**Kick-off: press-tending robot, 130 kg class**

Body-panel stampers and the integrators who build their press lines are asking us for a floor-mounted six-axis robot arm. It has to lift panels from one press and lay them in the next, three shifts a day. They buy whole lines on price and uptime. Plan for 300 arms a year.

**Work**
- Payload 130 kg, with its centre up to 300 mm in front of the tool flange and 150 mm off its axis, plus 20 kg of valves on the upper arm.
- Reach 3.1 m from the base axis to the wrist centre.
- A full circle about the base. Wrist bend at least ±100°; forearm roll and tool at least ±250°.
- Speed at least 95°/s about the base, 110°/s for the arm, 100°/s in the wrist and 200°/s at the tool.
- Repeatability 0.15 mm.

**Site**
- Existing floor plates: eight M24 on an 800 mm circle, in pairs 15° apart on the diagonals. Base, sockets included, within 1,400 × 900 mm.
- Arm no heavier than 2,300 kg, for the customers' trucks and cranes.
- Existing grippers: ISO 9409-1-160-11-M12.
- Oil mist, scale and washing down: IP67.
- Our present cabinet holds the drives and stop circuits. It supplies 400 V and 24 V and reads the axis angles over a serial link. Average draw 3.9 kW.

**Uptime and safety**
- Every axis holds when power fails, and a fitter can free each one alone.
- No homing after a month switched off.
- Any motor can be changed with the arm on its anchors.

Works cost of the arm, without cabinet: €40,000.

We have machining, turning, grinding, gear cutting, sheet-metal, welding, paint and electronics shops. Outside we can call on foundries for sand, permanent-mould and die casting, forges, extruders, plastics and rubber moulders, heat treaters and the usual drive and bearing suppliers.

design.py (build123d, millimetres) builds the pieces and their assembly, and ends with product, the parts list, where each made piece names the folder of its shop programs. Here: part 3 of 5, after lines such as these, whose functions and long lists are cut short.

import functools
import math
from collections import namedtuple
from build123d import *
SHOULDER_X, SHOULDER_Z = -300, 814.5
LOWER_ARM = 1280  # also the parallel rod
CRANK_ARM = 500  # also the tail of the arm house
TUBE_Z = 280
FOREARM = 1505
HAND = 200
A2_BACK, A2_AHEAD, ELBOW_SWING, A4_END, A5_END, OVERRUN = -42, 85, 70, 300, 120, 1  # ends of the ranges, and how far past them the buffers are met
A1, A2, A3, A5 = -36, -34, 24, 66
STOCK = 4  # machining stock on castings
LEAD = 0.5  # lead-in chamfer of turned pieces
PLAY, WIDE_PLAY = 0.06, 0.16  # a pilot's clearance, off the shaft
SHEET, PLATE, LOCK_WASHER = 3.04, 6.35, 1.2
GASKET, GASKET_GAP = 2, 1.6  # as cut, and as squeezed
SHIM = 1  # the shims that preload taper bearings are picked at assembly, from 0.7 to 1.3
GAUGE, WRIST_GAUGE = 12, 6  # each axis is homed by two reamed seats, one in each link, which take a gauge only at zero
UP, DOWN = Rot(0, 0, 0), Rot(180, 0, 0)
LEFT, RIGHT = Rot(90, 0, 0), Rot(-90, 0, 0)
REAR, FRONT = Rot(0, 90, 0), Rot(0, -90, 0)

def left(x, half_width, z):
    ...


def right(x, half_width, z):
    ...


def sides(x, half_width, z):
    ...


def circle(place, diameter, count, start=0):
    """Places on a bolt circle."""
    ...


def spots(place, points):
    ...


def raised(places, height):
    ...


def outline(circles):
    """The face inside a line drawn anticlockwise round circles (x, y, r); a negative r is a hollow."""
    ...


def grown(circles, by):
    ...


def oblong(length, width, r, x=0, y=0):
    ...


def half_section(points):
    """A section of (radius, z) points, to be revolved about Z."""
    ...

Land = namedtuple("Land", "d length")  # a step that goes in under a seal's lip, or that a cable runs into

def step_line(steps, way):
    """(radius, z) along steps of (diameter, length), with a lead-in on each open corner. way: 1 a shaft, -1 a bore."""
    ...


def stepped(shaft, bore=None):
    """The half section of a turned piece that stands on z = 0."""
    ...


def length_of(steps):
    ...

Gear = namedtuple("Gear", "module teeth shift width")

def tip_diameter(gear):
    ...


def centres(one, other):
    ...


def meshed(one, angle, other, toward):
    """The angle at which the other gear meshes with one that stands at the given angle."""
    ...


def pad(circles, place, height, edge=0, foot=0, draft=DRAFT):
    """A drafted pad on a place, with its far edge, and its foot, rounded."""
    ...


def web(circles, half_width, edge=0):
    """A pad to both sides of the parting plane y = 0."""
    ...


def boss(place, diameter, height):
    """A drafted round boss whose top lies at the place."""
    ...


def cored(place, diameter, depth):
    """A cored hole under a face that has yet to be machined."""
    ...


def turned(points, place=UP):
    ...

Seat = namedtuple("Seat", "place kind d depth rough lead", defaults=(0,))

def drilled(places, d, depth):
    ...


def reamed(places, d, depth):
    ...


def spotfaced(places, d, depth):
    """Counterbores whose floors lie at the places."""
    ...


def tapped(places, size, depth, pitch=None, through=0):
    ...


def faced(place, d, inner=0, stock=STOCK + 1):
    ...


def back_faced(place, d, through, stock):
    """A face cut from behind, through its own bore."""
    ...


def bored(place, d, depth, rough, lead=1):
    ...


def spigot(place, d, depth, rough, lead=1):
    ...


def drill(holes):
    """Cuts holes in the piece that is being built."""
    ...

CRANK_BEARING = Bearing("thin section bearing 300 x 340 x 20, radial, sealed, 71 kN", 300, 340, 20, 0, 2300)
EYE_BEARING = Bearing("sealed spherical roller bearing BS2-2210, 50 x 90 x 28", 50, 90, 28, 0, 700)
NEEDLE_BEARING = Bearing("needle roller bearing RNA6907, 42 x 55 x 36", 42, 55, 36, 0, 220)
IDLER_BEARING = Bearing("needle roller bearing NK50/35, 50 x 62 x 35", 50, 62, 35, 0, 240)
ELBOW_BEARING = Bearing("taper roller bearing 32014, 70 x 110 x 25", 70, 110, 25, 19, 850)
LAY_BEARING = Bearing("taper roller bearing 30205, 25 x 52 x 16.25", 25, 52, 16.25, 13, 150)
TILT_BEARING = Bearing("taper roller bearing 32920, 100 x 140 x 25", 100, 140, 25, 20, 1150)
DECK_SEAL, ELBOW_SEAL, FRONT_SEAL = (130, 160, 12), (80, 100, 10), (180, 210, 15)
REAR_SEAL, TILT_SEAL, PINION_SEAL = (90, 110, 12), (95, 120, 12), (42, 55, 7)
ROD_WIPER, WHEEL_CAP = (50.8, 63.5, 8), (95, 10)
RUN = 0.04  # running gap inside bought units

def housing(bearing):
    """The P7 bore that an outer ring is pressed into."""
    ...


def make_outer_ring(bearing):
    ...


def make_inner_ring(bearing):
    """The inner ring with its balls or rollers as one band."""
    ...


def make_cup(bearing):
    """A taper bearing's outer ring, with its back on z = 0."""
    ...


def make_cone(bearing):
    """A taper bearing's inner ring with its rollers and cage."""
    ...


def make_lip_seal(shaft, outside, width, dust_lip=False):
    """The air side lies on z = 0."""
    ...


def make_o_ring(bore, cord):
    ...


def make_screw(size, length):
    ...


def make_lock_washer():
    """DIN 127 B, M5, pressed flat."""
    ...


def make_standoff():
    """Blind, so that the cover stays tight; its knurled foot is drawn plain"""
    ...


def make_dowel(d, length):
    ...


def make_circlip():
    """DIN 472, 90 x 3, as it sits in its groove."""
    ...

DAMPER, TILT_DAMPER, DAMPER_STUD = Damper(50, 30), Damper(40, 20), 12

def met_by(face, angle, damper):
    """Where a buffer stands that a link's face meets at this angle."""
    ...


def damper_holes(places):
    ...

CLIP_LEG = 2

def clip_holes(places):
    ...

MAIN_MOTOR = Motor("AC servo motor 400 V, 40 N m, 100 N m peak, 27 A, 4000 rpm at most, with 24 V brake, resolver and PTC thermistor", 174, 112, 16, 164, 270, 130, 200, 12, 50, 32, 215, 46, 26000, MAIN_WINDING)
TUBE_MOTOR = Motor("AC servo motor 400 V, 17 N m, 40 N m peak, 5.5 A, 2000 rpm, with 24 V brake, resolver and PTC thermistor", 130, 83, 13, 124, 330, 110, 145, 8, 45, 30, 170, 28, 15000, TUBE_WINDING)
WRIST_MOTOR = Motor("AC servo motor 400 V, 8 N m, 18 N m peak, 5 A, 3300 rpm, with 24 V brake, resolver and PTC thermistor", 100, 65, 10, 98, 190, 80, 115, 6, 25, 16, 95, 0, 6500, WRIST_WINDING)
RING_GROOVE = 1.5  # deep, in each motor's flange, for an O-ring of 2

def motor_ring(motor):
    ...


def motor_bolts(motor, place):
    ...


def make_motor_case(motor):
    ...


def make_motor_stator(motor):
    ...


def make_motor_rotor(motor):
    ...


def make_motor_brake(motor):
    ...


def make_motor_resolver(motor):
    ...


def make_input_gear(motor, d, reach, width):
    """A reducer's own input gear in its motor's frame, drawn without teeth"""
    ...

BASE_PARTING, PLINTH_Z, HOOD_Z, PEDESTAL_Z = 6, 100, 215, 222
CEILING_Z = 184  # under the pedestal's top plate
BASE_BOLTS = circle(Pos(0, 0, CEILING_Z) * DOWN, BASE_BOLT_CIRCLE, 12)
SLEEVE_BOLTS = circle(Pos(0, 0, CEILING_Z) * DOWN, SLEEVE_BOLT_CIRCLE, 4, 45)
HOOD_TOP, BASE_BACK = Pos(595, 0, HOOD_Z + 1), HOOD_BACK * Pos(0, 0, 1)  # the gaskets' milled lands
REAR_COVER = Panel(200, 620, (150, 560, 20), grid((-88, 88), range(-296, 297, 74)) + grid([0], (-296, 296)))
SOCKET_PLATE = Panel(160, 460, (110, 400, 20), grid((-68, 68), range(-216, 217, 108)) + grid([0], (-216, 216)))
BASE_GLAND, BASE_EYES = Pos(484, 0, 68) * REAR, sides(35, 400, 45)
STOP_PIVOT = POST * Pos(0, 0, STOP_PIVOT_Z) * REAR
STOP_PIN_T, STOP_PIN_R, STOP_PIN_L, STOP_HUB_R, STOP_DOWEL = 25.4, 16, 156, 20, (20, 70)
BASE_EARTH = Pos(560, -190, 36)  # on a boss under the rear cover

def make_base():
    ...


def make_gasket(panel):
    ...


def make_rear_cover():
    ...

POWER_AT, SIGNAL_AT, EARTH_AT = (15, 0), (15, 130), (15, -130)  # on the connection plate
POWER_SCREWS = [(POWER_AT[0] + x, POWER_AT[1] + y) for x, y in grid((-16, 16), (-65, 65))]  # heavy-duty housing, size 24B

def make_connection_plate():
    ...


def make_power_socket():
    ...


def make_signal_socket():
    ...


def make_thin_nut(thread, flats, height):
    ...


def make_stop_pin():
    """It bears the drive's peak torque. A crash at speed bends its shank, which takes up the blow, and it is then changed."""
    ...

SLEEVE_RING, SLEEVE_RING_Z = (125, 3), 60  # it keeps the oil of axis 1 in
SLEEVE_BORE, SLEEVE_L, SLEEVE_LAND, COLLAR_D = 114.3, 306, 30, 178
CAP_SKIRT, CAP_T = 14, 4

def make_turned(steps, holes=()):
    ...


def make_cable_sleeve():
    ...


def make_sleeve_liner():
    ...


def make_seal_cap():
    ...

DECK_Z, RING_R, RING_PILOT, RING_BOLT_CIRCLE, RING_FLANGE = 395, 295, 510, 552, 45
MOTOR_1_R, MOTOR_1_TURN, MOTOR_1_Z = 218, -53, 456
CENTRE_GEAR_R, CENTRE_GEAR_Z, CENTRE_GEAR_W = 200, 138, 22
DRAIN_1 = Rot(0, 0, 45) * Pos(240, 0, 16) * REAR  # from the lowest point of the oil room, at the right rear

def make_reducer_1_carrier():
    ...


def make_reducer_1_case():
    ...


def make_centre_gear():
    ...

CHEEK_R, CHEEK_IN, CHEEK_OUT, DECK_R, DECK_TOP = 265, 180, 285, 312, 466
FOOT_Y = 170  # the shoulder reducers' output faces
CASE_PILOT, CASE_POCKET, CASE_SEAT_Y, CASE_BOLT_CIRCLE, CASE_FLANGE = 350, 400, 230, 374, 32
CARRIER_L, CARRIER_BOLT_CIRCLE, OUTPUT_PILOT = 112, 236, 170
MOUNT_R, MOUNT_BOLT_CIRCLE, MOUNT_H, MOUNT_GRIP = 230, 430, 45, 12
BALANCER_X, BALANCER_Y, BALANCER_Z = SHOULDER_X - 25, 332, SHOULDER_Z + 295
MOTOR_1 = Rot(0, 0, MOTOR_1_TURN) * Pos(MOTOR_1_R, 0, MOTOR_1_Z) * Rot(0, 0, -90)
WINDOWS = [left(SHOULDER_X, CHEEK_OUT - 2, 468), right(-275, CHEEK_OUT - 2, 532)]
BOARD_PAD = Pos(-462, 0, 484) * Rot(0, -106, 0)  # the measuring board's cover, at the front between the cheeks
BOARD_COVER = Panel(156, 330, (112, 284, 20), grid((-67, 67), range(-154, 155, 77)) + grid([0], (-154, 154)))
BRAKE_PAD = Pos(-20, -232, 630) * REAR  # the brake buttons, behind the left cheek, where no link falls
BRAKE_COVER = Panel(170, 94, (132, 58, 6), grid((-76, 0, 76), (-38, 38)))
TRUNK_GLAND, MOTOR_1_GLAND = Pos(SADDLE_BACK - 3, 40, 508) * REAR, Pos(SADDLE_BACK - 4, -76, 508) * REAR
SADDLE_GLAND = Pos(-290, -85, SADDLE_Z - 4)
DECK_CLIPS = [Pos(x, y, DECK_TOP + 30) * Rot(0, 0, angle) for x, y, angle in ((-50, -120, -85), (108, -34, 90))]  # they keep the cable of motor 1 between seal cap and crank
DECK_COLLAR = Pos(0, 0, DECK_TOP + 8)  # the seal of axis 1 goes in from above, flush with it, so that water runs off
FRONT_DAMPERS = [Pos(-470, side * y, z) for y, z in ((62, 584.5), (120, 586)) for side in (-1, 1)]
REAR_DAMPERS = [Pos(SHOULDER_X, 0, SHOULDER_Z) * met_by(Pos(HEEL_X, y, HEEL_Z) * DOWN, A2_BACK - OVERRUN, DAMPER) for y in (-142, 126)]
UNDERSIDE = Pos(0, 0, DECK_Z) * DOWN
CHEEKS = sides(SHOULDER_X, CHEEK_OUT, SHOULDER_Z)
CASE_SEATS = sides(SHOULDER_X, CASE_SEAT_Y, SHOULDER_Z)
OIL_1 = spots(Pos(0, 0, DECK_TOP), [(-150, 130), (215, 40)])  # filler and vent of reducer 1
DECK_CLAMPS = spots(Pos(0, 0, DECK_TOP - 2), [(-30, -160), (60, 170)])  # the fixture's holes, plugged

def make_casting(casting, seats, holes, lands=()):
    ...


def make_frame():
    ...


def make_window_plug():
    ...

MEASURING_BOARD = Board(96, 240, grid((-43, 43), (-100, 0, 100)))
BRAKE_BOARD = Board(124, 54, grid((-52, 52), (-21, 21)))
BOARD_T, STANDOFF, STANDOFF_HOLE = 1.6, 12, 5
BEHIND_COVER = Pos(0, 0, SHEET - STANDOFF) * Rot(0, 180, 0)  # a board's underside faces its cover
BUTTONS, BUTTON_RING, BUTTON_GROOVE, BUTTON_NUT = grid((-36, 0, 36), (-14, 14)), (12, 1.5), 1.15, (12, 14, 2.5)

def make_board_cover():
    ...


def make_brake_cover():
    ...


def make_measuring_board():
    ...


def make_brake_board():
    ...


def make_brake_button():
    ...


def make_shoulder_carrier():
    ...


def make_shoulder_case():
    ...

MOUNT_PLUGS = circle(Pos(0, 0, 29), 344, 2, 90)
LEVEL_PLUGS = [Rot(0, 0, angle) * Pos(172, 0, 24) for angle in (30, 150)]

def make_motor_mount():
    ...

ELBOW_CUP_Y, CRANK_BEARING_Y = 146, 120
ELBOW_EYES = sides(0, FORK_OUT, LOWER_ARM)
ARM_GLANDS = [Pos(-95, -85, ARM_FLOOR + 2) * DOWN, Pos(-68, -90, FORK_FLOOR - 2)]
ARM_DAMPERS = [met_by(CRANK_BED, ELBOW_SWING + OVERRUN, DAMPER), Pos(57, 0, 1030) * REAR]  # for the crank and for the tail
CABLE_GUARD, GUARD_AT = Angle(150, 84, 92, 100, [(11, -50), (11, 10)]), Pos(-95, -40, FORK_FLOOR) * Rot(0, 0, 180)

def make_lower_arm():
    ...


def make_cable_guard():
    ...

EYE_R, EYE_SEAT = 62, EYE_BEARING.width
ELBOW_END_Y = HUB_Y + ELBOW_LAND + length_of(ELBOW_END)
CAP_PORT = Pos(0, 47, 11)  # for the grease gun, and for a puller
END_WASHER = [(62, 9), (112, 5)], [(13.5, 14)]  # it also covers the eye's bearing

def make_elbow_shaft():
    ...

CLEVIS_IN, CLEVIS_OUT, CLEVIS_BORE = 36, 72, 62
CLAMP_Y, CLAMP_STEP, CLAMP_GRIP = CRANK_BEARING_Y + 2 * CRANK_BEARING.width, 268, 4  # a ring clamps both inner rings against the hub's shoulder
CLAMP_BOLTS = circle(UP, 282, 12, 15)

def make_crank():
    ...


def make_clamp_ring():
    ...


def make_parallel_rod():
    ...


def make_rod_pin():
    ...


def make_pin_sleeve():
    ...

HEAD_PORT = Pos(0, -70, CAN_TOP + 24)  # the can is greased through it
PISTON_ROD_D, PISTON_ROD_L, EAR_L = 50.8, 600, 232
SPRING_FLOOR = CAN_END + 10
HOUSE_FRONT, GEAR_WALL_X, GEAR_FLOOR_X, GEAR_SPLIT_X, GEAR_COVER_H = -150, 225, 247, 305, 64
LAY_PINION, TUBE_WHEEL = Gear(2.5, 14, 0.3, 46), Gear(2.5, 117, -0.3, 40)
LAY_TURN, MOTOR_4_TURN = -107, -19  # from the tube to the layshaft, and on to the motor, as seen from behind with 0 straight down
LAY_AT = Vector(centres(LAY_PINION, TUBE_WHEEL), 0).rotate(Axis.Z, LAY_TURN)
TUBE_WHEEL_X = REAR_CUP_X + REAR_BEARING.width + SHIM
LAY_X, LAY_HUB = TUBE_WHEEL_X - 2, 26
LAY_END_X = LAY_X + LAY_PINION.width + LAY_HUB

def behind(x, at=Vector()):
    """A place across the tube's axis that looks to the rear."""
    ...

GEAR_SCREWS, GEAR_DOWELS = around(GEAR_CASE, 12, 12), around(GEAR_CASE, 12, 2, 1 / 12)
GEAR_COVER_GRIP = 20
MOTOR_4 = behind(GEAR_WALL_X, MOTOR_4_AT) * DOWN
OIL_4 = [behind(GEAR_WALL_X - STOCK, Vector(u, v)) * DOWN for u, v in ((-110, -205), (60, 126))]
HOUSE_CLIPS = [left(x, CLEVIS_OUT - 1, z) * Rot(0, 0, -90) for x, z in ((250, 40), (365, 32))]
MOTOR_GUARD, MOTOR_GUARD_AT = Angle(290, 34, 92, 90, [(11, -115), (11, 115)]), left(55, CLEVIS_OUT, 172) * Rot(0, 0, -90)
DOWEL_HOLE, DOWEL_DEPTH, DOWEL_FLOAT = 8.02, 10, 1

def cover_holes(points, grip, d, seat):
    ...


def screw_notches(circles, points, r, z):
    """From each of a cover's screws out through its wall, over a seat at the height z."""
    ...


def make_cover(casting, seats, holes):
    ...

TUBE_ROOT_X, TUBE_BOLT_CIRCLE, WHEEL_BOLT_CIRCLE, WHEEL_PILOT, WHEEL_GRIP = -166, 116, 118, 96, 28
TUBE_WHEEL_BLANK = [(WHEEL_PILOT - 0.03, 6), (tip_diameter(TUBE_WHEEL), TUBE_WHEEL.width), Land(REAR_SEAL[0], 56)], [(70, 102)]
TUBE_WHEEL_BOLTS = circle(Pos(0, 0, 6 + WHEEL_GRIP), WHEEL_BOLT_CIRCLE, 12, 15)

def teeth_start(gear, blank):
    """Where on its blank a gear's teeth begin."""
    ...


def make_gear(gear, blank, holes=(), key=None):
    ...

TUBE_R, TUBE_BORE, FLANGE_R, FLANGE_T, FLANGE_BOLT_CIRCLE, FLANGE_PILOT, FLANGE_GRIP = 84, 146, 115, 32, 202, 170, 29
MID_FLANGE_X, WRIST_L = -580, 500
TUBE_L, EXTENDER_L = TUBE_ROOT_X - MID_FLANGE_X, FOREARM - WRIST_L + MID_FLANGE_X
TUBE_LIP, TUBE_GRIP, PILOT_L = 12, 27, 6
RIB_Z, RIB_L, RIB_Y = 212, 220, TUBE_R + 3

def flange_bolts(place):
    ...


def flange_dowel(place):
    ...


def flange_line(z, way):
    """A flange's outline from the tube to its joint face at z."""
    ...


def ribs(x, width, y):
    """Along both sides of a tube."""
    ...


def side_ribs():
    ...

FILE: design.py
def flange_back(face):
    """The turned back of a flange, where the screws' heads lie; it runs out into the cast neck without a square edge."""
    return Seat(face * DOWN * Pos(0, 0, FLANGE_GRIP), "ring", 2 * TUBE_R + 11.5, 6, 240)


TUBE_REAR, TUBE_FRONT = Pos(0, 0, -TUBE_LIP) * DOWN, Pos(0, 0, TUBE_L)
TUBE_SEATS = [faced(TUBE_REAR, 210, 0, 8), bored(TUBE_REAR, FRONT_SEAL[0] + PLAY, TUBE_LIP, 88), back_faced(Pos(0, 0, TUBE_GRIP), TUBE_BOLT_CIRCLE + 22, 88, 4),
              faced(TUBE_FRONT, 240, 0, 8), bored(TUBE_FRONT, FLANGE_PILOT, PILOT_L + 1, TUBE_BORE), flange_back(TUBE_FRONT)]
TUBE_BOLTS = circle(Pos(0, 0, TUBE_GRIP), TUBE_BOLT_CIRCLE, 12, 15)
TUBE_HOLES = [*drilled(circle(DOWN, TUBE_BOLT_CIRCLE, 12, 15), 13.5, TUBE_GRIP), *reamed([DOWN * Pos(75, 0)], DOWEL_HOLE, DOWEL_DEPTH),
              *tapped(flange_bolts(TUBE_FRONT), 12, FLANGE_GRIP + 4), *reamed(flange_dowel(TUBE_FRONT), 8, 12), *reamed([Pos(-99, 0, 5) * FRONT], WRIST_GAUGE, 10),
              *tapped([right(0, RIB_Y, RIB_Z + z) for z in (30, 70)], 6, 7)]
EXTENDER_ENDS = [DOWN, Pos(0, 0, EXTENDER_L)]
EXTENDER_SEATS = [seat for end, tip in zip(EXTENDER_ENDS, raised(EXTENDER_ENDS, PILOT_L)) for seat in (faced(tip, 240, 0, 8), spigot(tip, FLANGE_PILOT - PLAY, PILOT_L, 240), flange_back(end))]
EXTENDER_BOLTS = [place for end in EXTENDER_ENDS for place in flange_bolts(end * DOWN * Pos(0, 0, FLANGE_GRIP))]
EXTENDER_HOLES = [hole for end in EXTENDER_ENDS for hole in drilled(flange_bolts(end), 13.5, FLANGE_GRIP) + reamed(flange_dowel(end), DOWEL_HOLE, DOWEL_DEPTH)]


@functools.cache
def tube_casting():
    with BuildPart() as skin:
        with BuildSketch(Plane.XZ):
            with BuildLine():
                flare = TangentArc((TUBE_R, 130), (99, 10), tangent=(0, -1))
                Polyline(flare @ 0, *flange_line(TUBE_L, 1), (FLANGE_R, TUBE_L + 6), (0, TUBE_L + 6), (0, -TUBE_LIP - 6), (99, -TUBE_LIP - 6), flare @ 1)
            make_face()
        revolve(axis=Axis.Z)
        add(web(oblong(260, TUBE_L + TUBE_LIP + 11, 5, y=(TUBE_L - TUBE_LIP) / 2), 120), mode=Mode.INTERSECT)  # draft on the ends
        add(ribs(0, 52, RIB_Y) + side_ribs())
        add(pad(oblong(40, 104, 6), right(0, RIB_Y + 1, RIB_Z - 52) * DOWN, 2.5, draft=20), mode=Mode.SUBTRACT)  # the field for the rating plate
    with BuildPart() as room:
        revolve(half_section([(0, -TUBE_LIP - 8), (86, -TUBE_LIP - 8), (86, -STOCK), (44, -STOCK), (44, TUBE_GRIP + 2), (TUBE_BORE / 2 - 3, TUBE_GRIP + 2), (TUBE_BORE / 2, TUBE_GRIP + 5),
                              (TUBE_BORE / 2, TUBE_L + 11), (0, TUBE_L + 11)]), Axis.Z)
    return skin.part, room.part


def make_arm_tube():
    return make_casting(tube_casting(), TUBE_SEATS, TUBE_HOLES)


@functools.cache
def extender_casting():
    end = lambda z, way: [*flange_line(z, way), (FLANGE_R, z + way * 3), (70, z + way * (PILOT_L + 6)), (0, z + way * (PILOT_L + 6))]
    with BuildPart() as skin:
        revolve(half_section(end(0, -1)[::-1] + end(EXTENDER_L, 1)), Axis.Z)
        add(ribs(0, 40, RIB_Y) + side_ribs())
    with BuildPart() as room:
        with Locations((0, 0, EXTENDER_L / 2)):
            Cylinder(TUBE_BORE / 2, EXTENDER_L + 2 * PILOT_L + 14)
    return skin.part, room.part


def make_extender():
    return make_casting(extender_casting(), EXTENDER_SEATS, EXTENDER_HOLES)


# ---------------------------------------------------------------- wrist housing: about axis 5, its flange toward +x
WRIST_R, WRIST_HALF, WRIST_FORK_IN, WRIST_FORK_X = 132, 112, 77, 196
TILT_HALF, TILT_CUP_Y = 74, 90
TILT_PINION, TILT_IDLER, TILT_WHEEL = Gear(3, 17, 0, 36), Gear(3, 49, 0, 36), Gear(3, 68, 0, 36)
PINION_X, IDLER_SET = 270, 0.08  # the idler is set so far into each mesh, which leaves 0.06 of backlash
WHEEL_CENTRES, PINION_CENTRES = [centres(TILT_IDLER, gear) - IDLER_SET for gear in (TILT_WHEEL, TILT_PINION)]
IDLER_X = (PINION_X ** 2 + WHEEL_CENTRES ** 2 - PINION_CENTRES ** 2) / (2 * PINION_X)
IDLER_Z = math.sqrt(WHEEL_CENTRES ** 2 - IDLER_X ** 2)  # off the line of centres: lowering it closes both meshes, shifting it along the arm evens them
GEARS_Y, PINION_SEAL_Y = TILT_CUP_Y + TILT_BEARING.width, WRIST_HALF - NEEDLE_BEARING.width - PINION_SEAL[2]
IDLER_SEAT, NEEDLE_JOURNAL, IDLER_JOURNAL = (40, 58), NEEDLE_BEARING.bore - 0.03, IDLER_BEARING.bore - 0.03
BULKHEAD_X, GEARBOX_D, GEARBOX_FLANGE, GEARBOX_BOLT_CIRCLE, GEARBOX_HALF = 400, 126, 14, 148, 52
GEARBOX_FLOAT, GEARBOX_SHIM = 1, 0.91  # the gearbox finds its place on the pinion's shaft, and is then shimmed and screwed down
WRIST_SIDE = [(0, 0, WRIST_R), (200, -26, 100), (440, -72, 34), (440, 72, 34), (200, 26, 100)]
TILT_COVER = [(0, 0, 127), (190, 0, 110), (PINION_X + 2.5, 0, 60), (190, 0, 110)]
CABLE_COVER = [(0, 0, 125), (410, -44, 36), (410, 44, 36)]
WRIST_RIM, TILT_COVER_H, CABLE_COVER_H, COVER_GRIP = 18, 51, 48, 10
LAND_LEDGE, LAND_H = 1.5, 26  # how far the foot of a cover's land stands out round it, and its height
TILT_COVER_SCREWS = [(-117, 0), *[(x, side * y) for side in (-1, 1) for x, y in ((-70, 95), (20, 117), (112, 108), (236, 90), (292, 47))]]
CABLE_COVER_SCREWS = [TILT_COVER_SCREWS[0], *[(x, side * y) for side in (-1, 1) for x, y in ((130, 100), (428, 62))]]
FOAM, COVER_SPACER = 3, (10, 6.4, 2)  # the cable cover is screwed down on spacers; its closed-cell foam is squeezed by a third, too softly to bow it
WRIST_BACK = Pos(WRIST_L, 0, 0) * REAR
GEARBOX_SEAT = Pos(BULKHEAD_X, 0, 0) * REAR
WRIST_EYES = sides(0, WRIST_HALF, 0)
WRIST_CLIPS = [left(BULKHEAD_X - 13, 75, side * 34) * Rot(0, 0, side * 90) for side in (1, -1)]
WRIST_DRAINS = [Pos(WRIST_FORK_X, -48, z) * FRONT for z in (-45, 45)]
TILT_FLANKS = [side * Rot(0, -6.5, 0) * Pos(-108, 0, 100) for side in (DOWN, UP)]  # where the tilt housing meets its buffers
TILT_DAMPERS = [met_by(flank, side * (A5_END + OVERRUN), TILT_DAMPER) for flank, side in zip(TILT_FLANKS, (1, -1))]
# The idler runs on two eccentrics, a sleeve on a pin. Turned together they raise or lower it, which opens or closes both meshes;
# turned against each other they shift it along the arm. Both meshes are set at their tightest teeth, and one screw then clamps pin and sleeve
ECCENTRIC, THROW_ANGLE, IDLER_LIFT = Pos(-0.4, 0), 60, 1
IDLER_SLEEVE_AT = right(IDLER_X, WRIST_HALF, IDLER_Z) * Rot(0, 0, THROW_ANGLE)
IDLER_PIN_AT = IDLER_SLEEVE_AT * ECCENTRIC * Rot(0, 0, -2 * THROW_ANGLE) * Pos(0, 0, IDLER_LIFT - IDLER_SEAT[1])
IDLER_FLOOR = IDLER_PIN_AT * ECCENTRIC * Rot(0, 0, THROW_ANGLE) * Pos(0, 0, -IDLER_LIFT)
IDLER_MOUTH = IDLER_FLOOR * Pos(0, 0, IDLER_SEAT[1])
WRIST_CLAMPS = [*sides(-92, WRIST_HALF - 8, 0), right(350, WRIST_HALF - 1, 0)]  # the fixture's holes, plugged
WRIST_PLUGS = WRIST_DRAINS + WRIST_CLAMPS
WRIST_SEATS = [faced(WRIST_BACK, 240, 162, 8), bored(WRIST_BACK, FLANGE_PILOT, 12, 162), faced(GEARBOX_SEAT, 168, 118), bored(GEARBOX_SEAT, GEARBOX_D + GEARBOX_FLOAT, 11, 118, 0),
               *[seat for eye in WRIST_EYES for seat in (bored(eye, housing(TILT_BEARING), WRIST_HALF - TILT_CUP_Y, 112),
                                                        bored(eye * Pos(0, 0, TILT_CUP_Y - WRIST_HALF), TILT_SEAL[1], TILT_CUP_Y - WRIST_FORK_IN + 1, 112, 0.5))],
               bored(IDLER_MOUTH, *IDLER_SEAT, 0, 0.5), bored(right(PINION_X, WRIST_HALF, 0), housing(NEEDLE_BEARING), WRIST_HALF - PINION_SEAL_Y, 0),
               bored(right(PINION_X, PINION_SEAL_Y, 0), 47, 8, 0, 0)]
WRIST_LANDS = [(grown(rim, 4), eye) for rim, eye in zip((CABLE_COVER, TILT_COVER), WRIST_EYES)]
WRIST_HOLES = [*tapped(flange_bolts(WRIST_BACK), 12, 25), *reamed(flange_dowel(WRIST_BACK), 8, 12), *tapped(circle(GEARBOX_SEAT, GEARBOX_BOLT_CIRCLE, 4, 45), 8, 19),
               *tapped(spots(WRIST_EYES[1], TILT_COVER_SCREWS), 6, 10), *tapped(spots(WRIST_EYES[0], CABLE_COVER_SCREWS), 6, 10), *clip_holes(WRIST_CLIPS),
               *tapped(WRIST_PLUGS, 10, 11, 1, through=28), *damper_holes(TILT_DAMPERS), *tapped([IDLER_FLOOR], 10, 20), *reamed([Pos(0, 102, 128.5)], WRIST_GAUGE, 10)]


@functools.cache
def wrist_casting():
    with BuildPart() as skin:
        add(web(WRIST_SIDE, WRIST_HALF - 3, 22))
        add(turned([(0, -200), (190, -200), (190, 230), (FLANGE_R + 22, 440), (FLANGE_R - 4, WRIST_L - 28), (0, WRIST_L - 28)], REAR), mode=Mode.INTERSECT)  # the corners run out toward the flange
        add(turned([(0, -FLANGE_T - 8), (FLANGE_R - 3, -FLANGE_T - 3), (FLANGE_R, -FLANGE_T), (FLANGE_R, 6), (0, 6)], WRIST_BACK))
        add(web(oblong(2 * WRIST_L + 11, 400, 10), WRIST_HALF - 0.5), mode=Mode.INTERSECT)  # draft, and flats on the flange
        add([pad(grown(rim, LAND_LEDGE), eye * Pos(0, 0, -LAND_H), LAND_H + STOCK) for rim, eye in zip((CABLE_COVER, TILT_COVER), WRIST_EYES)])
        add(pad(oblong(150, 116, 36, 340), right(0, WRIST_HALF - 12, 0), 11, 1.5))  # the field behind the gear cover
    with BuildPart() as room:
        extrude(outline([(230, -91, 20), (358, -78, 20), (358, 78, 20), (230, 91, 20)]).moved(LEFT), 95, both=True)
        add(boss(left(PINION_X, 7 - PINION_SEAL_Y, 0), 84, 34), mode=Mode.SUBTRACT)
        add(turned([(0, -30), (66, -30), (66, -10), (59, -10), (59, STOCK), (88, STOCK), (88, 87), (81, 92), (81, 108), (0, 108)], GEARBOX_SEAT))
        extrude(outline(oblong(206, 104, 20, 321)).moved(left(0, 76, 0)), WRIST_HALF + 5 - 76)
        extrude(outline(oblong(23, 102, 8, 411.5)).moved(left(0, 50, 0)), 32)
        extrude(outline(oblong(WRIST_FORK_X + 150, 2 * WRIST_FORK_IN, 12, (WRIST_FORK_X - 150) / 2)), 140, both=True)
        add([pad(oblong(340, 2 * NOSE_R + 8, 16, 10), end * Pos(0, 0, -140), 56, 14) for end in (UP, DOWN)])  # reliefs for the nose
        extrude(outline([(0, 0, 36), (30, -30, 6), (30, 30, 6)]).moved(IDLER_FLOOR), 32, both=True, mode=Mode.SUBTRACT)
        add([boss(place, TILT_DAMPER.d + 2, 50) for place in TILT_DAMPERS], mode=Mode.SUBTRACT)
        add([cored(eye, 112, 40) for eye in WRIST_EYES] + [boss(place * DOWN, 22, 13) for place in WRIST_CLAMPS[:2]])
    return skin.part, room.part


def make_wrist_housing():
    return make_casting(wrist_casting(), WRIST_SEATS, WRIST_HOLES, WRIST_LANDS)


OIL_5 = spots(Pos(0, 0, TILT_COVER_H - 1.5), [(235, -48), (130, 72)])
TILT_COVER_HOLES = [*cover_holes(TILT_COVER_SCREWS, COVER_GRIP, 6.6, 11), *tapped(OIL_5, 10, 13, 1)]
CABLE_COVER_HOLES = cover_holes(CABLE_COVER_SCREWS, COVER_GRIP, 6.6, 11)


@functools.cache
def tilt_cover_casting():
    with BuildPart() as skin:
        add(pad(TILT_COVER, Pos(0, 0, -STOCK), TILT_COVER_H + STOCK, 16, draft=2))
        add(pad(oblong(300, 300, 10, -30), Pos(0, 0, TILT_COVER_H - 1), 2, draft=-30), mode=Mode.SUBTRACT)  # the face steps down over the wheel
        add(boss(Pos(0, 0, TILT_COVER_H - 2) * DOWN, 160, 2), mode=Mode.SUBTRACT)  # the round field for the maker's label
        add([boss(place * DOWN, 32, 2) for place in OIL_5], mode=Mode.SUBTRACT)
        add(screw_notches(TILT_COVER, TILT_COVER_SCREWS, 6, COVER_GRIP), mode=Mode.SUBTRACT)
    with BuildPart() as room:
        add(pad(grown(TILT_COVER, -7), Pos(0, 0, -5), TILT_COVER_H - 1.5, 9, draft=2))
        add([boss(place * DOWN, 19, TILT_COVER_H + 5) for place in spots(Pos(0, 0, -6), TILT_COVER_SCREWS)], mode=Mode.SUBTRACT)
        add([boss(place * DOWN, 20, 6) for place in raised(OIL_5, -8.5)], mode=Mode.SUBTRACT)
    return skin.part, room.part


def make_tilt_gear_cover():
    return make_cover(tilt_cover_casting(), [], TILT_COVER_HOLES)


def make_rim_gasket(rim, screws, hole, thickness):
    with BuildPart() as part:
        with BuildSketch():
            add(outline(rim))
            add(outline(grown(rim, -WRIST_RIM)), mode=Mode.SUBTRACT)
            with Locations(*screws):
                Circle(hole / 2, mode=Mode.SUBTRACT)
        extrude(amount=thickness)
    return part.part


def make_tilt_cover_gasket():
    with BuildPart() as part:
        add(make_rim_gasket(TILT_COVER, TILT_COVER_SCREWS, 6.6, GASKET))
        with Locations((IDLER_X, -IDLER_Z)):
            Cylinder(tip_diameter(TILT_IDLER) / 2 + 2, 3 * GASKET, mode=Mode.SUBTRACT)
    return part.part


def make_cable_cover_gasket():
    return make_rim_gasket(CABLE_COVER, CABLE_COVER_SCREWS, COVER_SPACER[0], FOAM)


def cover_slope(drop):
    """What the cable cover loses where it falls toward the wrist's flange."""
    side = [(150, CABLE_COVER_H + 70 - drop, 30), (350, 76 - drop, 60), (500, 46 - drop, 30), (500, 130, 30)]
    return Solid.extrude(outline(side).moved(left(0, -150, 0)), (0, -300, 0))


@functools.cache
def cable_cover_casting():
    with BuildPart() as skin:
        add(pad(CABLE_COVER, Pos(0, 0, -STOCK), CABLE_COVER_H + STOCK, 24, draft=3))
        add([cover_slope(0), *screw_notches(CABLE_COVER, CABLE_COVER_SCREWS, 6, COVER_GRIP)], mode=Mode.SUBTRACT)
    with BuildPart() as room:
        add(pad(grown(CABLE_COVER, -7), Pos(0, 0, -5), CABLE_COVER_H - 1, 17, draft=3))
        add([cover_slope(6), *[boss(place * DOWN, 19, 55) for place in spots(Pos(0, 0, -6), CABLE_COVER_SCREWS)]], mode=Mode.SUBTRACT)
    return skin.part, room.part


def make_wrist_cable_cover():
    return make_cover(cable_cover_casting(), [], CABLE_COVER_HOLES)


# ---------------------------------------------------------------- gears of axis 5
GEARBOX_AXIS = PINION_X - BULKHEAD_X - GEARBOX_SHIM  # in the gearbox's frame, whose flange seats on z = 0
TRUNNION_Y, TRUNNION_BOLT_CIRCLE, TILT_WHEEL_CIRCLE, TILT_WHEEL_GRIP, TILT_DOWEL_R = TILT_HALF - 3, 74, 70, 54, 18
TRUNNION_HUB = [(88, 4), Land(TILT_SEAL[0], 16), (TILT_BEARING.bore + 0.02, GEARS_Y - TRUNNION_Y - 20)]  # pilot, seal land, bearing seat
TILT_WHEEL_BLANK = [*TRUNNION_HUB, (tip_diameter(TILT_WHEEL), TILT_WHEEL.width)], [(0, TILT_WHEEL_GRIP), (91, 16), WHEEL_CAP]
TILT_WHEEL_BOLTS = circle(Pos(0, 0, TILT_WHEEL_GRIP), TILT_WHEEL_CIRCLE, 10, 18)  # on a dry face they pass 2700 N m or more
TILT_WHEEL_HOLES = drilled(TILT_WHEEL_BOLTS, 13, TILT_WHEEL_GRIP) + reamed([DOWN * Pos(TILT_DOWEL_R, 0)], DOWEL_HOLE, DOWEL_DEPTH)
TRUNNION_L = GEARS_Y - TRUNNION_Y + 7
TRUNNION = [*TRUNNION_HUB[:2], (TRUNNION_HUB[2][0], TRUNNION_HUB[2][1] + SHIM), (114, 7 - SHIM)], [(56, TRUNNION_L)]
TRUNNION_CLIP = Pos(0, -34, TRUNNION_L) * Rot(0, 0, 90)  # the lead of motor 6 winds round it like a clock spring
TRUNNION_BOLTS = circle(Pos(0, 0, 41), TRUNNION_BOLT_CIRCLE, 8, 22.5)
TRUNNION_HOLES = spotfaced(TRUNNION_BOLTS, 15, 10) + drilled(TRUNNION_BOLTS, 9, 41) + tapped([TRUNNION_CLIP], 6, 10)
IDLER_HUB, IDLER_RECESS = 2.5, 2
IDLER_BLANK = [(72, IDLER_HUB), (tip_diameter(TILT_IDLER), TILT_IDLER.width)], [(housing(IDLER_BEARING), IDLER_HUB + TILT_IDLER.width - IDLER_RECESS), (76, IDLER_RECESS)]
IDLER_SLEEVE = [(IDLER_JOURNAL, GEARS_Y - WRIST_HALF + TILT_IDLER.width - IDLER_RECESS + 0.3), (72, 3)]
IDLER_BORE = 41.2, length_of(IDLER_SLEEVE)
IDLER_SLEEVE_HOLES = drilled(circle(Pos(0, 0, IDLER_BORE[1]), 61, 2, 90), 4, 4)  # for a pin spanner
IDLER_FOOT = IDLER_SEAT[0] - 0.02, IDLER_SEAT[1] - IDLER_LIFT - 3
IDLER_PIN_D = IDLER_BORE[0] - 0.02
IDLER_PIN = [(IDLER_PIN_D, IDLER_FOOT[1]), (39, 4), (IDLER_PIN_D, IDLER_BORE[1] - 1), (50, 3)], None  # before the foot is turned off centre
IDLER_PIN_TOP, IDLER_GRIP = Pos(0, 0, length_of(IDLER_PIN[0])), 83
IDLER_PIN_HOLES = [*spotfaced([Pos(0, 0, IDLER_GRIP)], 18, IDLER_PIN_TOP.position.Z - IDLER_GRIP), *drilled([IDLER_PIN_TOP], 11.5, IDLER_PIN_TOP.position.Z + 2), *drilled(circle(IDLER_PIN_TOP, 30, 2), 5, 5)]
HOLLOW_SHAFT, PINION_SHORT = 28, 1  # the pinion ends short of the gearbox's face, so that its washer clamps
TILT_PINION_BLANK = [(HOLLOW_SHAFT - 0.02, 2 * GEARBOX_HALF - PINION_SHORT), Land(NEEDLE_JOURNAL, GEARS_Y - GEARBOX_HALF), (tip_diameter(TILT_PINION), TILT_PINION.width)], None
TILT_PINION_KEY = HOLLOW_SHAFT, GEARBOX_HALF + 6, 80
TILT_PINION_HOLES = tapped([DOWN], 8, 19)
PINION_WASHER = [(40, 4)], [(9, 4)]


def make_gearbox_case():
    with BuildPart() as part:
        revolve(half_section([(0, GEARBOX_AXIS - 55), (GEARBOX_D / 2 - 1, GEARBOX_AXIS - 55), (GEARBOX_D / 2 - 1, -12), ((GEARBOX_D - PLAY) / 2, -10), ((GEARBOX_D - PLAY) / 2, 0), (82, 0), (82, GEARBOX_FLANGE),
                              (WRIST_MOTOR.pilot / 2, GEARBOX_FLANGE), (WRIST_MOTOR.pilot / 2, 0), (10, 0), (10, GEARBOX_AXIS), (0, GEARBOX_AXIS)]), Axis.Z)
        Box(200, 2 * 64, 500, mode=Mode.INTERSECT)
        with Locations(*[(0, side * (GEARBOX_HALF + 18), GEARBOX_AXIS - 10) for side in (-1, 1)]):
            Box(200, 40, 120, mode=Mode.SUBTRACT)
        add(turned([(0, -60), (22.5 + RUN, -60), (22.5 + RUN, -12 - RUN), (48, -12 - RUN), (48, 12 + RUN), (22.5 + RUN, 12 + RUN), (22.5 + RUN, 60), (0, 60)], right(0, 0, GEARBOX_AXIS)), mode=Mode.SUBTRACT)
        drill(drilled(circle(Pos(0, 0, GEARBOX_FLANGE), GEARBOX_BOLT_CIRCLE, 4, 45), 9, GEARBOX_FLANGE) + tapped(motor_bolts(WRIST_MOTOR, Pos(0, 0, GEARBOX_FLANGE)), 6, 12))
    return part.part


def make_gearbox_output():
    """The hypoid wheel on its hollow, keyed shaft."""
    bore = HOLLOW_SHAFT / 2
    with BuildPart() as part:
        revolve(half_section([(bore, -GEARBOX_HALF), (22.5, -GEARBOX_HALF), (22.5, -12), (47, -12), (47, 12), (22.5, 12), (22.5, GEARBOX_HALF), (bore, GEARBOX_HALF)]), Axis.Z)
        Box(bore + 3.3, 8, 2 * GEARBOX_HALF, align=(Align.MIN, Align.CENTER, Align.CENTER), mode=Mode.SUBTRACT)
    return part.part


def make_tilt_wheel():
    return make_gear(TILT_WHEEL, TILT_WHEEL_BLANK, TILT_WHEEL_HOLES)


def make_tilt_idler():
    return make_gear(TILT_IDLER, IDLER_BLANK)


def make_tilt_pinion():
    return make_gear(TILT_PINION, TILT_PINION_BLANK, TILT_PINION_HOLES, TILT_PINION_KEY)


def make_idler_pin():
    with BuildPart() as part:
        revolve(stepped(*IDLER_PIN), Axis.Z)
        r, length = IDLER_FOOT[0] / 2, IDLER_FOOT[1]
        add(turned([(r - LEAD, 0), (r + 2, 0), (r + 2, length), (r, length), (r, LEAD)], ECCENTRIC), mode=Mode.SUBTRACT)
        drill(IDLER_PIN_HOLES)
    return part.part

def make_idler_sleeve():
    with BuildPart() as part:
        revolve(stepped(IDLER_SLEEVE), Axis.Z)
        add(turned([(0, 0), *step_line([IDLER_BORE], -1), (0, IDLER_BORE[1])], ECCENTRIC), mode=Mode.SUBTRACT)
        drill(IDLER_SLEEVE_HOLES)
    return part.part


def make_gearbox_shim():
    """Open on the left, where the cables pass."""
    with BuildPart() as part:
        with BuildSketch():
            Circle(80)
            Circle((GEARBOX_D + GEARBOX_FLOAT) / 2, mode=Mode.SUBTRACT)
            with Locations((0, -70)):
                Rectangle(84, 60, mode=Mode.SUBTRACT)
            with PolarLocations(GEARBOX_BOLT_CIRCLE / 2, 4, 45):
                Circle(4.5, mode=Mode.SUBTRACT)
        extrude(amount=GEARBOX_SHIM)
    return part.part


def make_pinion_washer():
    return make_turned(PINION_WASHER)


def make_trunnion():
    return make_turned(TRUNNION, TRUNNION_HOLES)


# ---------------------------------------------------------------- tilt housing and axis 6: about axis 5, the tool toward -x
NOSE_X, NOSE_R = 150, 88
NOSE = Pos(-NOSE_X, 0, 0) * FRONT
HAND_PILOT, HAND_FLANGE, HAND_BOLT_CIRCLE, DISC_BOLT_CIRCLE, DISC_PILOT = 132, 16, 150, 80, 56
HAND_BACK = WRIST_MOTOR.socket_z - NOSE_X  # motor 6's flange, so that its socket lies on axis 5
DISC_T = 24
TILT_SIDE = [(-120, -62, 24), (0, 0, 100), (70, -40, 46), (70, 40, 46), (0, 0, 100), (-120, 62, 24)]
TILT_HUBS = sides(0, TILT_HALF, 0)
TILT_SEATS = [faced(NOSE, 2 * NOSE_R + 6, 124, 8), bored(NOSE, HAND_PILOT, 68, 124),
              *[seat for hub in TILT_HUBS for seat in (faced(hub, 136), bored(hub, TRUNNION_HUB[0][0] + PLAY, TILT_HALF - TRUNNION_Y, 0, 0.5))]]
TILT_HOLES = [*tapped(circle(NOSE, HAND_BOLT_CIRCLE, 12, 15), 8, 17), *tapped(circle(right(0, TRUNNION_Y, 0), TILT_WHEEL_CIRCLE, 10, 18), 12, 22), *reamed([Pos(0, 45, 99), Pos(-120, 0, 86.5)], WRIST_GAUGE, 8),
              *reamed([right(TILT_DOWEL_R, TRUNNION_Y, 0)], 8, 12), *tapped(circle(left(0, TRUNNION_Y, 0), TRUNNION_BOLT_CIRCLE, 8, 22.5), 8, 21)]


@functools.cache
def tilt_casting():
    with BuildPart() as skin:
        add(web(TILT_SIDE, TILT_HALF - 2, 16))
        add(turned([(0, -50), (66, -50), (73, -18), (NOSE_R - 3, -15), (NOSE_R, -12), (NOSE_R, 3), (0, 7)], NOSE))
        add([boss(hub, 128, 10) for hub in raised(TILT_HUBS, STOCK)])
    with BuildPart() as room:
        extrude(outline([(-75, -52, 14), (0, -66, 20), (72, -40, 31), (72, 40, 31), (0, 66, 20), (-75, 52, 14)]).moved(LEFT), 53, both=True)
        add([cored(NOSE * Pos(0, 0, 3), 124, 68), cored(TILT_HUBS[0], 56, 30)])
    return skin.part, room.part


def make_tilt_housing():
    return make_casting(tilt_casting(), TILT_SEATS, TILT_HOLES)


def make_hand_case():
    """The reducer of axis 6 with its motor flange; it seats on the nose at z = 0."""
    pilot = (HAND_PILOT - PLAY) / 2
    with BuildPart() as part:
        revolve(half_section([(WRIST_MOTOR.pilot / 2, HAND_BACK), (pilot - 1, HAND_BACK), (pilot, HAND_BACK + 1), (pilot, 0), (83, 0), (83, HAND_FLANGE), (54 + RUN, HAND_FLANGE), (54 + RUN, 2 - RUN),
                              (48 + RUN, 2 - RUN), (48 + RUN, -18 + RUN), (52 + RUN, -18 + RUN), (52 + RUN, -37), (WRIST_MOTOR.pilot / 2, -37)]), Axis.Z)
        drill(drilled(circle(Pos(0, 0, HAND_FLANGE), HAND_BOLT_CIRCLE, 12, 15), 9, HAND_FLANGE) + tapped(motor_bolts(WRIST_MOTOR, Pos(0, 0, HAND_BACK) * DOWN), 6, 12))
    return part.part


def make_hand_carrier():
    face = HAND - NOSE_X - DISC_T
    with BuildPart() as part:
        revolve(half_section([(0, -20), (9.5, -20), (9.5, -35), (52, -35), (52, -18), (48, -18), (48, 2), (54, 2), (54, face), (DISC_PILOT / 2, face), (DISC_PILOT / 2, face - 6), (0, face - 6)]), Axis.Z)
        drill(tapped(circle(Pos(0, 0, face), DISC_BOLT_CIRCLE, 12), 8, 16))
    return part.part


# tool flange to ISO 9409-1-160-11-M12: circle 160, recess 100 H7, dowel hole 12 H7
TURNING_DISC = [(DISC_PILOT - 0.03, 5), (124, 4), (200, DISC_T - 4)], [(0, DISC_T - 3), (100, 8)]
DISC_BOLTS = circle(Pos(0, 0, 12), DISC_BOLT_CIRCLE, 12)
DISC_HOLES = spotfaced(DISC_BOLTS, 15, 9) + drilled(DISC_BOLTS, 9, 7)
TOOL_CIRCLE = circle(Pos(0, 0, DISC_T + 5), 160, 12)
TOOL_HOLES = reamed(TOOL_CIRCLE[:1], 12, 22) + tapped(TOOL_CIRCLE[1:], 12, 24) + reamed([Pos(100, 0, 19) * REAR], WRIST_GAUGE, 8)


def make_turning_disc():
    return make_turned(TURNING_DISC, DISC_HOLES + TOOL_HOLES)


# ---------------------------------------------------------------- where the links stand
BASE = Rot(0, 0, -A1)
SHOULDER = Pos(SHOULDER_X, 0, SHOULDER_Z)
LOWER = SHOULDER * Rot(0, -A2, 0)
CRANK = SHOULDER * Rot(0, -A3, 0)
ROD = CRANK * Pos(CRANK_ARM, 0, 0) * Rot(0, A3 - A2, 0)
UPPER = LOWER * Pos(0, 0, LOWER_ARM) * Rot(0, A2 - A3, 0)
WRIST = UPPER * Pos(-FOREARM, 0, TUBE_Z)
TILT = WRIST * Rot(0, -A5, 0)
BALANCER_SPAN = UPPER.position - Vector(BALANCER_X, 0, BALANCER_Z)
CAN = Pos(UPPER.position) * Pos(0, -BALANCER_Y) * Rot(0, math.degrees(math.atan2(BALANCER_SPAN.X, BALANCER_SPAN.Z)), 0)
PLUNGER = CAN * Pos(0, 0, -BALANCER_SPAN.length)
SPRING_L = EAR_L + PISTON_ROD_L - BALANCER_SPAN.length - SPRING_FLOOR


def point(place):
    return [round(v, 3) for v in place.position]


def way(place, local=(0, 0, 1)):
    """A direction of a place, in the product's frame."""
    return [round(v, 6) for v in (place * Pos(local)).position - place.position]


def on(link, places):
    return [link * place for place in places]


def turn(place, angle):
    return place * Rot(0, 0, angle)


def lift(place, height):
    return place * Pos(0, 0, height)


PEDESTAL_TOP = Pos(0, 0, PEDESTAL_Z)
PLATE_AT, BOARD_COVER_AT, BRAKE_COVER_AT = raised([BASE * BASE_BACK, BOARD_PAD, BRAKE_PAD], GASKET_GAP)
MEASURING_BOARD_AT, BRAKE_BOARD_AT = BOARD_COVER_AT * BEHIND_COVER, BRAKE_COVER_AT * BEHIND_COVER
EARTHS = [PLATE_AT * Pos(*EARTH_AT) * DOWN, BASE * BASE_EARTH]
MAIN_MOTORS = [turn(MOTOR_1, 180), turn(lift(CHEEKS[0], MOUNT_H), -90), turn(lift(CHEEKS[1], MOUNT_H), 90)]
CARRIERS = [LOWER * left(0, FOOT_Y, 0), CRANK * right(0, FOOT_Y, 0)]
CRANK_BEARINGS = [LOWER * right(0, CRANK_BEARING_Y + k * CRANK_BEARING.width, 0) for k in range(2)]
CLAMP_AT = CRANK * right(0, CLAMP_Y, 0)
ELBOW_CUPS = on(LOWER, sides(0, ELBOW_CUP_Y, LOWER_ARM))
ELBOW_CAPS = on(LOWER, raised(ELBOW_EYES, -5))
EYES = [place * LEFT for place in (ROD, lift(ROD, LOWER_ARM), CAN, PLUNGER)]
LAY_ANGLE = meshed(TUBE_WHEEL, 0, LAY_PINION, LAY_TURN)
LAYSHAFT = turn(UPPER * behind(LAY_X, LAY_AT), LAY_ANGLE)
LAY_CUPS = [lift(LAYSHAFT, -LAY_BEARING.width), lift(LAYSHAFT, LAY_END_X - LAY_X + LAY_BEARING.width) * DOWN]
GEAR_COVER_AT = UPPER * behind(GEAR_SPLIT_X)
TUBE_AT, EXTENDER_AT = UPPER * behind(TUBE_ROOT_X) * DOWN, UPPER * behind(MID_FLANGE_X) * DOWN
TUBE_WHEEL_AT = UPPER * behind(TUBE_WHEEL_X - teeth_start(TUBE_WHEEL, TUBE_WHEEL_BLANK))
IDLER_ANGLE = meshed(TILT_WHEEL, -A5, TILT_IDLER, -math.degrees(math.atan2(IDLER_Z, IDLER_X)))
IDLER = turn(WRIST * right(IDLER_X, GEARS_Y, IDLER_Z), IDLER_ANGLE)
PINION = turn(WRIST * right(PINION_X, -GEARBOX_HALF, 0), meshed(TILT_IDLER, IDLER_ANGLE, TILT_PINION, math.degrees(math.atan2(IDLER_Z, PINION_X - IDLER_X))))
PINION_NEEDLES = lift(PINION, GEARBOX_HALF + WRIST_HALF - NEEDLE_BEARING.width)
TILT_CUPS, TRUNNIONS = on(WRIST, sides(0, TILT_CUP_Y, 0)), on(TILT, sides(0, TRUNNION_Y, 0))
CABLE_COVER_AT, TILT_COVER_AT = lift(WRIST * WRIST_EYES[0], COVER_SPACER[2]), lift(WRIST * WRIST_EYES[1], GASKET_GAP)
GEARBOX_AT, HAND_AT = lift(WRIST * GEARBOX_SEAT, GEARBOX_SHIM), TILT * NOSE
WRIST_MOTORS = [turn(lift(GEARBOX_AT, GEARBOX_FLANGE), -90), turn(lift(HAND_AT, HAND_BACK) * DOWN, 90)]
DISC_AT = lift(HAND_AT, HAND - NOSE_X - length_of(TURNING_DISC[0]))
DAMPERS = FRONT_DAMPERS + REAR_DAMPERS + on(LOWER, ARM_DAMPERS)
TRUNK_GLANDS, UPPER_GLANDS = [BASE * BASE_GLAND, TRUNK_GLAND], [SADDLE_GLAND, *on(LOWER, ARM_GLANDS)]
CLIPS = on(UPPER, HOUSE_CLIPS) + on(WRIST, WRIST_CLIPS) + [TRUNNIONS[0] * TRUNNION_CLIP, *DECK_CLIPS]
MOUNTS = [CHEEKS[0], turn(CHEEKS[1], 180)]
OIL_PLUGS = [*OIL_1, *on(MOUNTS[0], MOUNT_PLUGS), *on(MOUNTS[1], MOUNT_PLUGS), *on(UPPER, OIL_4), BASE * PEDESTAL_TOP * DRAIN_1]
SMALL_PLUGS = [*on(WRIST, WRIST_PLUGS), *on(TILT_COVER_AT, OIL_5), *raised(DECK_CLAMPS, -2), *[cap * CAP_PORT for cap in ELBOW_CAPS], CAN * HEAD_PORT,
               *on(MOUNTS[0], LEVEL_PLUGS), *on(MOUNTS[1], LEVEL_PLUGS)]
DOWELS = raised([*spots(GEAR_COVER_AT, GEAR_DOWELS), UPPER * behind(TUBE_WHEEL_X) * Pos(WHEEL_BOLT_CIRCLE / 2, 0), TUBE_AT * Pos(75, 0), *flange_dowel(EXTENDER_AT),
                 *flange_dowel(WRIST * WRIST_BACK), TRUNNIONS[1] * Pos(TILT_DOWEL_R, 0)], -12)

# Screws, plugs, studs, the balancer's pin and locknuts go in with thread-locker. The bare joint faces of the oil rooms,
# the forearm's three flanges and the balancer's head get flange sealant; neither is drawn
SCREWS = {  # ISO 4762, class 12.9: size, length, places
    "Base screw": (20, 70, on(BASE, BASE_BOLTS)),
    "Sleeve screw": (8, 20, on(BASE, raised(SLEEVE_BOLTS, 8))),
    "Rear cover screw": (6, 16, spots(lift(BASE * HOOD_TOP, GASKET_GAP + SHEET), REAR_COVER.screws)),
    "Plate screw": (6, 20, spots(lift(PLATE_AT, PLATE), SOCKET_PLATE.screws)),
    "Socket screw": (4, 10, spots(lift(PLATE_AT, PLATE + 4), POWER_SCREWS)),
    "Earth screw": (5, 8, raised(EARTHS, LOCK_WASHER)),
    "Ring screw": (16, 70, circle(lift(UNDERSIDE, RING_FLANGE), RING_BOLT_CIRCLE, 24)),
    "Case screw": (12, 55, [place for seat in raised(CASE_SEATS, CASE_FLANGE) for place in circle(seat, CASE_BOLT_CIRCLE, 16)]),
    "Carrier screw": (16, 140, [place for end in raised(CARRIERS, CARRIER_L) for place in circle(end, CARRIER_BOLT_CIRCLE, 12)]),
    "Clamp ring screw": (5, 16, on(CLAMP_AT, raised(CLAMP_BOLTS, CLAMP_GRIP))),
    "Mount screw": (10, 30, [place for seat in raised(CHEEKS, MOUNT_GRIP) for place in circle(seat, MOUNT_BOLT_CIRCLE, 16, 11.25)]),
    "Main motor screw": (12, 30, [place for motor in raised(MAIN_MOTORS, MAIN_MOTOR.plate) for place in motor_bolts(MAIN_MOTOR, motor)]),
    "Board cover screw": (6, 16, spots(lift(BOARD_COVER_AT, SHEET), BOARD_COVER.screws)),
    "Brake cover screw": (6, 16, spots(lift(BRAKE_COVER_AT, SHEET), BRAKE_COVER.screws)),
    "Board screw": (3, 6, spots(lift(MEASURING_BOARD_AT, BOARD_T), MEASURING_BOARD.holes) + spots(lift(BRAKE_BOARD_AT, BOARD_T), BRAKE_BOARD.holes)),
    "Guard screw": (8, 16, spots(lift(LOWER * GUARD_AT, SHEET), CABLE_GUARD.screws) + spots(lift(UPPER * MOTOR_GUARD_AT, SHEET), MOTOR_GUARD.screws)),
    "Rod pin screw": (16, 40, raised(EYES[:2], CLEVIS_OUT - 14)),
    "End screw": (12, 35, raised(EYES[2:], EYE_SEAT / 2 + length_of(END_WASHER[0]))),
    "Piston screw": (20, 50, [lift(PLUNGER, EAR_L + PISTON_ROD_L + 14)]),
    "Gear cover screw": (8, 35, spots(lift(GEAR_COVER_AT, GEAR_COVER_GRIP), GEAR_SCREWS)),
    "Tube motor screw": (8, 25, motor_bolts(TUBE_MOTOR, lift(UPPER * MOTOR_4, TUBE_MOTOR.plate))),
    "Tube wheel screw": (10, 45, on(TUBE_WHEEL_AT, TUBE_WHEEL_BOLTS)),
    "Tube screw": (12, 50, on(TUBE_AT, TUBE_BOLTS)),
    "Flange screw": (12, 50, on(EXTENDER_AT, EXTENDER_BOLTS)),
    "Gearbox screw": (8, 30, circle(lift(GEARBOX_AT, GEARBOX_FLANGE), GEARBOX_BOLT_CIRCLE, 4, 45)),
    "Wrist motor screw": (6, 20, [place for motor in raised(WRIST_MOTORS, WRIST_MOTOR.plate) for place in motor_bolts(WRIST_MOTOR, motor)]),
    "Pinion screw": (8, 20, [lift(PINION * DOWN, length_of(PINION_WASHER[0]))]),
    "Trunnion screw": (8, 55, on(TRUNNIONS[0], TRUNNION_BOLTS)),
    "Tilt wheel screw": (12, 70, on(TRUNNIONS[1], TILT_WHEEL_BOLTS)),
    "Idler screw": (10, 100, [lift(WRIST * IDLER_FLOOR, IDLER_LIFT + IDLER_GRIP)]),
    "Tilt cover screw": (6, 20, spots(lift(TILT_COVER_AT, COVER_GRIP), TILT_COVER_SCREWS)),
    "Cable cover screw": (6, 20, spots(lift(CABLE_COVER_AT, COVER_GRIP), CABLE_COVER_SCREWS)),
    "Hand screw": (8, 30, circle(lift(HAND_AT, HAND_FLANGE), HAND_BOLT_CIRCLE, 12, 15)),
    "Disc screw": (8, 20, on(DISC_AT, DISC_BOLTS)),
    "Clip screw": (6, 10, raised(CLIPS, CLIP_LEG)),
}


def each(places, piece):
    return [place * piece for place in places]


def screws(name):
    size, length, places = SCREWS[name]
    return each(places, make_screw(size, length))


if __name__ == "__main__":
    assembly = Compound(children=[
        BASE * make_base(),  # Base-1
        lift(BASE * STOP_PIVOT, -STOP_PIN_T / 2) * make_stop_pin(),  # Stop pin-1
        lift(BASE * STOP_PIVOT, -STOP_DOWEL[1] / 2) * make_dowel(*STOP_DOWEL),  # Stop pivot-1
        lift(BASE, CEILING_Z - 8) * make_cable_sleeve(),  # Cable sleeve-1
        lift(BASE, CEILING_Z + SLEEVE_RING_Z) * make_o_ring(*SLEEVE_RING),  # Sleeve O-ring-1
        lift(BASE, CEILING_Z - 8) * make_sleeve_liner(),  # Sleeve liner-1
        lift(BASE, CEILING_Z - 8 + SLEEVE_L - CAP_SKIRT) * make_seal_cap(),  # Seal cap-1
        BASE * HOOD_TOP * make_gasket(REAR_COVER),  # Rear cover gasket-1
        lift(BASE * HOOD_TOP, GASKET_GAP) * make_rear_cover(),  # Rear cover-1
        BASE * BASE_BACK * make_gasket(SOCKET_PLATE),  # Plate gasket-1
        PLATE_AT * make_connection_plate(),  # Connection plate-1
        PLATE_AT * Pos(*POWER_AT, PLATE) * make_power_socket(),  # Power socket-1
        PLATE_AT * Pos(*SIGNAL_AT, PLATE) * make_signal_socket(),  # Signal socket-1
        PLATE_AT * Pos(*SIGNAL_AT) * DOWN * make_thin_nut(20, 24, 3),  # Socket nut-1
        *each(EARTHS, make_lock_washer()),  # Earth lock washer
        BASE * PEDESTAL_TOP * make_reducer_1_carrier(),  # Turntable carrier-1
        PEDESTAL_TOP * make_reducer_1_case(),  # Turntable case-1
        PEDESTAL_TOP * make_centre_gear(),  # Turntable centre gear-1
        MOTOR_1 * make_input_gear(MAIN_MOTOR, 2 * (MOTOR_1_R - CENTRE_GEAR_R) - 1, MOTOR_1_Z - PEDESTAL_Z - CENTRE_GEAR_Z, CENTRE_GEAR_W),  # Turntable input gear-1
        Pos() * make_frame(),  # Frame-1
        DECK_COLLAR * DOWN * make_lip_seal(*DECK_SEAL, dust_lip=True),  # Deck seal-1
        *each(WINDOWS, make_window_plug()),  # Window plug
        BOARD_PAD * make_gasket(BOARD_COVER),  # Board cover gasket-1
        BOARD_COVER_AT * make_board_cover(),  # Board cover-1
        BRAKE_PAD * make_gasket(BRAKE_COVER),  # Brake cover gasket-1
        BRAKE_COVER_AT * make_brake_cover(),  # Brake cover-1
        *each(spots(lift(MEASURING_BOARD_AT, -STANDOFF), MEASURING_BOARD.holes) + spots(lift(BRAKE_BOARD_AT, -STANDOFF), BRAKE_BOARD.holes), make_standoff()),  # Standoff
        MEASURING_BOARD_AT * make_measuring_board(),  # Measuring board-1
        BRAKE_BOARD_AT * make_brake_board(),  # Brake board-1
        *each(spots(BRAKE_BOARD_AT * DOWN, BUTTONS), make_brake_button()),  # Brake button
        *each(spots(lift(BRAKE_COVER_AT, -BUTTON_GROOVE / 2), BUTTONS), make_o_ring(*BUTTON_RING)),  # Button O-ring
        *each(spots(lift(BRAKE_COVER_AT, SHEET), BUTTONS), make_thin_nut(*BUTTON_NUT)),  # Button nut
        *each(sides(SHOULDER_X, FOOT_Y, SHOULDER_Z), make_shoulder_case()),  # Shoulder case
        *each(CARRIERS, make_shoulder_carrier()),  # Shoulder carrier
        *each(MAIN_MOTORS[1:], make_input_gear(MAIN_MOTOR, 33, CHEEK_OUT + MOUNT_H - FOOT_Y - CARRIER_L, 18)),  # Shoulder input gear
        *each(raised(CHEEKS, -1.3), make_o_ring(CASE_POCKET, 3)),  # Mount O-ring
        *each(MOUNTS, make_motor_mount()),  # Motor mount
        *each(raised(MAIN_MOTORS, RING_GROOVE / 2), make_o_ring(*motor_ring(MAIN_MOTOR))),  # Main motor O-ring
        *each(MAIN_MOTORS, make_motor_case(MAIN_MOTOR)),  # Main motor case
        *each(MAIN_MOTORS, make_motor_stator(MAIN_MOTOR)),  # Main motor stator
        *each(MAIN_MOTORS, make_motor_rotor(MAIN_MOTOR)),  # Main motor rotor
        *each(MAIN_MOTORS, make_motor_brake(MAIN_MOTOR)),  # Main motor brake
        *each(MAIN_MOTORS, make_motor_resolver(MAIN_MOTOR)),  # Main motor resolver
        LOWER * make_lower_arm(),  # Lower arm-1
        LOWER * GUARD_AT * make_cable_guard(),  # Cable guard-1
        CRANK * make_crank(),  # Crank-1
        *each(CRANK_BEARINGS, make_outer_ring(CRANK_BEARING)),  # Crank bearing outer ring
        *each(CRANK_BEARINGS, make_inner_ring(CRANK_BEARING)),  # Crank bearing inner ring
        CLAMP_AT * make_clamp_ring(),  # Clamp ring-1
        ROD * make_parallel_rod(),  # Parallel rod-1
        *each(raised(EYES, -EYE_SEAT / 2), make_outer_ring(EYE_BEARING)),  # Eye bearing outer ring
        *each(raised(EYES, -EYE_SEAT / 2), make_inner_ring(EYE_BEARING)),  # Eye bearing inner ring
        *each(raised(EYES, EYE_SEAT / 2), make_circlip()),  # Circlip
        *each(raised(EYES[:2], -CLEVIS_OUT), make_rod_pin()),  # Rod pin
        *each([eye * DOWN for eye in raised(EYES[:2], CLEVIS_OUT)], make_pin_sleeve()),  # Pin sleeve
        *each(raised(ELBOW_CUPS, -ELBOW_SEAL[2] - 3), make_lip_seal(*ELBOW_SEAL)),  # Elbow seal
        UPPER * left(0, -ELBOW_END_Y, 0) * make_elbow_shaft(),  # Elbow shaft-1
        *each(ELBOW_CUPS, make_cup(ELBOW_BEARING)),  # Elbow bearing outer ring
        *each(ELBOW_CUPS, make_cone(ELBOW_BEARING)),  # Elbow bearing inner ring
